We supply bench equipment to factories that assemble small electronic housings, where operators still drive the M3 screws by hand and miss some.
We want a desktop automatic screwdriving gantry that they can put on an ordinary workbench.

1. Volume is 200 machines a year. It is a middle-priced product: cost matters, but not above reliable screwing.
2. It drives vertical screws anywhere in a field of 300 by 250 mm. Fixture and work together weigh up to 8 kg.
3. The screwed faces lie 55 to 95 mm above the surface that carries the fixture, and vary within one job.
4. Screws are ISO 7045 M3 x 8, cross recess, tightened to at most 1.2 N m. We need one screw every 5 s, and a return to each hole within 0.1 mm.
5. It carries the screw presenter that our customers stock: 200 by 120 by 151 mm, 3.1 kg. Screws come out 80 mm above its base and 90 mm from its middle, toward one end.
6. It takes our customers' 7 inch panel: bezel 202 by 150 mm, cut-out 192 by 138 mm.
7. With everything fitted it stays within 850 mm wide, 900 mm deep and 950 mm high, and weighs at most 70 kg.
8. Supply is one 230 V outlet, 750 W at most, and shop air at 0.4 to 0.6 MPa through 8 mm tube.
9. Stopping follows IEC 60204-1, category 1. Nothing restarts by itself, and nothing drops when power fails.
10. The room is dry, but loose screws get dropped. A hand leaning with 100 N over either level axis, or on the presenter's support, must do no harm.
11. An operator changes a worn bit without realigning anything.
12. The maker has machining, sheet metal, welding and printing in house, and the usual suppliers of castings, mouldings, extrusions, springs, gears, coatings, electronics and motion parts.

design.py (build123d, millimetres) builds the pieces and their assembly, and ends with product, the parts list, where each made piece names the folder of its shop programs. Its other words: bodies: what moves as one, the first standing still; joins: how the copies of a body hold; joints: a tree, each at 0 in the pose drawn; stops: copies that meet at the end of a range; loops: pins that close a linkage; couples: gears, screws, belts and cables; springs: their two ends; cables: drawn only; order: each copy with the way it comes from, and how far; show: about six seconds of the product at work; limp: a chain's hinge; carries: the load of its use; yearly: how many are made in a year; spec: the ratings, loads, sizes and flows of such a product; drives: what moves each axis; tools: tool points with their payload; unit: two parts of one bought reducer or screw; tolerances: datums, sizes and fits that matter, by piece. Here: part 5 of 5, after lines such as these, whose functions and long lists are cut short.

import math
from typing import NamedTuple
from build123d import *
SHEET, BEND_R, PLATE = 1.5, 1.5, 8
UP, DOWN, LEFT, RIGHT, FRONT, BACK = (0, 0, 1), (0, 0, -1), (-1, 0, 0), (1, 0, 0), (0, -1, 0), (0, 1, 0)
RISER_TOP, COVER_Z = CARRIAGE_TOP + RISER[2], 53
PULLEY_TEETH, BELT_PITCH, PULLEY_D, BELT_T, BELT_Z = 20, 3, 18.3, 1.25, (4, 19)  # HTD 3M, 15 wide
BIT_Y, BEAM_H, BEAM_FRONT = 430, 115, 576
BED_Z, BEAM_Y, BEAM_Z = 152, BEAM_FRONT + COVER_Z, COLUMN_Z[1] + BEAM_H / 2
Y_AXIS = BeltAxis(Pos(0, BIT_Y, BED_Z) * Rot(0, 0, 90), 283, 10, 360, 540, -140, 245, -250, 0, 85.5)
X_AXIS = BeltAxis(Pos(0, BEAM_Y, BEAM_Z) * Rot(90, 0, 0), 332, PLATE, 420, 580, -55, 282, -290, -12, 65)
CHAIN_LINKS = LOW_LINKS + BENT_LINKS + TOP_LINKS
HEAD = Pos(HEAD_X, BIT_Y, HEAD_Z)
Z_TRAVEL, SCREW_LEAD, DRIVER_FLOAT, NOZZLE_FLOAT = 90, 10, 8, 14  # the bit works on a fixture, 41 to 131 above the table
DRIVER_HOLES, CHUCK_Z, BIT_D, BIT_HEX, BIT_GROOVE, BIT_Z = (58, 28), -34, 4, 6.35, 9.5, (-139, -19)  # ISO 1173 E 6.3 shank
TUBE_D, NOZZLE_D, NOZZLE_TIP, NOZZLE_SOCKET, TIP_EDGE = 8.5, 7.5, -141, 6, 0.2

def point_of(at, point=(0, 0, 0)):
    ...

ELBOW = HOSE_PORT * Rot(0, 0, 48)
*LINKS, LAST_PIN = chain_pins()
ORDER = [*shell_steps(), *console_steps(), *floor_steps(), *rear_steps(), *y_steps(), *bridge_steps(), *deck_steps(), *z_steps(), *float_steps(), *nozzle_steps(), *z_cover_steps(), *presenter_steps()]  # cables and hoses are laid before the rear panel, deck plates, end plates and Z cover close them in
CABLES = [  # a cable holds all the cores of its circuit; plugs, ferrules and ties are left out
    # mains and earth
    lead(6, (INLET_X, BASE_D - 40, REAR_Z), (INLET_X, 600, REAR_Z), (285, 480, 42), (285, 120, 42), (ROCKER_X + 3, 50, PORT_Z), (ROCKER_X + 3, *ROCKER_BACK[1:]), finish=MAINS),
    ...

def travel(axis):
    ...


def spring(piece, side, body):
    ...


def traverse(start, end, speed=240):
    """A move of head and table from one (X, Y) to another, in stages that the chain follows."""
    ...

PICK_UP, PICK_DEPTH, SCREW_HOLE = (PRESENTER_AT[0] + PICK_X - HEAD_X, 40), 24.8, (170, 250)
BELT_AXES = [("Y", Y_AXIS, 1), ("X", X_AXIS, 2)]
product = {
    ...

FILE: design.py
    "stops": [
        {"joint": "Y", "at": travel(Y_AXIS)[0], "between": ["Y saddle-1", "End buffer-2"]},
        {"joint": "Y", "at": travel(Y_AXIS)[1], "between": ["Y saddle-1", "End buffer-1"]},
        {"joint": "X", "at": travel(X_AXIS)[0], "between": ["X saddle-1", "End buffer-3"]},
        {"joint": "X", "at": travel(X_AXIS)[1], "between": ["X saddle-1", "End buffer-4"]},
        {"joint": "Z", "at": -Z_TRAVEL, "between": ["Nut housing-1", "Buffer-1"]},
        {"joint": "Z", "at": 0, "between": ["Z slide-1", "Buffer-3"]},
        {"joint": "nozzle float", "at": 0, "between": ["Nozzle lug-1", "Stop bar-1"]},
        {"joint": "nozzle float", "at": NOZZLE_FLOAT, "between": ["Lock nut-2", "Stop bar-1"]},
        {"joint": "driver float", "at": 0, "between": ["Driver bracket-1", "Stop bar-1"]},
        {"joint": "driver float", "at": DRIVER_FLOAT, "between": ["Lock nut-3", "Stop bar-1"]},
    ],
    "couples": [
        {"follows": "Z screw", "drive": "Z", "ratio": -360 / SCREW_LEAD, "between": ["Ball screw-1", "Ball nut-1"], "unit": True},
        *[{"follows": f"{name} rotor", "drive": name, "ratio": -360 / (PULLEY_TEETH * BELT_PITCH), "between": [f"Pulley-{k}", f"Belt clamp-{k}"], "belt": f"{name} belt-1"} for name, axis, k in BELT_AXES],
        *[{"follows": f"{name} idler", "drive": f"{name} rotor", "between": [f"Idler-{k}", f"Pulley-{k}"], "belt": f"{name} belt-1"} for name, axis, k in BELT_AXES],
    ],
    "springs": [spring("Nozzle spring", -1, "nozzle"), spring("Driver spring", 1, "driver")],
    "loops": [{"between": [f"link {CHAIN_LINKS}", "head"], "at": point_of(LAST_PIN), "axis": list(FRONT)}],
    "drives": [
        # 0.75 N m running and 1.2 N m peak on a pulley of 19.1 pitch diameter; 600 rpm
        *[{"joint": name, "by": [f"Belt motor-{k}", f"Belt motor rotor-{k}"], "rated": 75, "peak": 120, "speed": 600} for name, axis, k in BELT_AXES],
        # 0.35 N m at 1800 rpm and 1.2 N m peak on a lead of 10, at 90 %
        {"joint": "Z", "by": ["Z motor-1", "Z motor rotor-1"], "rated": 200, "peak": 650, "speed": 300, "brake": True},
        {"joint": "spindle", "by": ["Driver body-1", "Driver spindle-1"], "rated": 0.8, "peak": 1.5, "speed": 6000},
    ],
    "tools": [{"on": "Table-1", "at": [0, BIT_Y + Y_AXIS.carriage, BED_Z + RISER_TOP + PLATE], "payload_kg": 8},
              {"on": "Bit-1", "at": point_of(HEAD, (0, 0, BIT_Z[0])), "payload_kg": 0.01}],  # the bit carries one screw
    "carries": [{"on": ["Table-1"], "newtons": 140}],  # 8 kg of fixture and work, with the springs and weights of both floats
    # 230 V, 3.3 A at peak: inlet with filter and fuse > rocker > terminals > logic supply, and through the contactor > motor supply.
    # Earth: inlet > stud in the rear panel > earth terminal > supplies, floor plate (by the rail) and the shell's own screw.
    # 48 V, 12.5 A: motor supply > three stepper drives (3 A a phase, 2 A each from the rail) and the screwdriver's controller (5 A peak): 11 A at most. No contact switches it.
    # 24 V, 4.5 A: logic supply > PLC, touchscreen, safety relay, fan and presenter; through the relay > contactor's coil and output board.
    # X, Y and Z motor: each on its own drive, by a motor cable and an encoder cable; the PLC gives step and direction, and reads the drive's alarm.
    # Z brake, both coils of the vacuum valve (on and off) and buzzer: outputs of the output board. Screwdriver: its controller, through chain, hybrid connector (8 A a pin) and green lead.
    # Home switches, vacuum switch, five buttons, presenter and safety relay: PLC inputs.
    # Stop button: both channels of the relay. At once it disables the screwdriver and tells the PLC, which brakes the axes and ends the program;
    # 0.2 s later it drops the contactor, the drives' enable and the Z brake (IEC 60204-1, stop category 1). Releasing the button starts nothing:
    # the reset button's second contact arms the relay through the contactor's mirror contact, and the PLC then asks for homing and a new start.
    "cables": CABLES,
    # Matched sets: the Z screw's three plates, and seat and holder, are lined up on a mandrel, then drilled and reamed with what carries them.
    "tolerances": {"together": [["Column pad", "Left column"], ["Column pad", "Right column"], ["Y bed", "Front cross member"], ["Y bed", "Rear cross member"],
                                *[["Z back plate", plate] for plate in ("Z foot plate", "Z bearing bridge", "Z motor plate")],
                                ["Driver bracket", "Driver seat"], ["Nozzle arm", "Nozzle holder"]]},
    "order": ORDER,
    "show": [
        *traverse((0, 0), PICK_UP),
        {"move": {"Z": -PICK_DEPTH, "spindle": -360}, "seconds": 0.4},  # suction lifts the screw onto the turning bit
        {"move": {"Z": 0}, "seconds": 0.3},
        *traverse(PICK_UP, SCREW_HOLE),
        {"move": {"Z": -80}, "seconds": 0.4},
        # the work pushes both floats back
        {"move": {"Z": -Z_TRAVEL, "nozzle float": 10, "driver float": 3, "spindle": -2160}, "seconds": 0.8},
        {"move": {"Z": 0, "nozzle float": 0, "driver float": 0}, "seconds": 0.5},
        *traverse(SCREW_HOLE, (0, 0)),
    ],
    "spec": {
        "grams": 61000,
        "volts": 230,
        "watts": 750,
        "flows": [{"of": "air", "bar": 0.6, "in": point_of(HEAD, (0, 0, NOZZLE_TIP + 1)), "out": point_of(HEAD * ELBOW, (13, 0, 10))}],  # suction from the nozzle's mouth to the hose: 0.6 bar below the air outside
    },
}
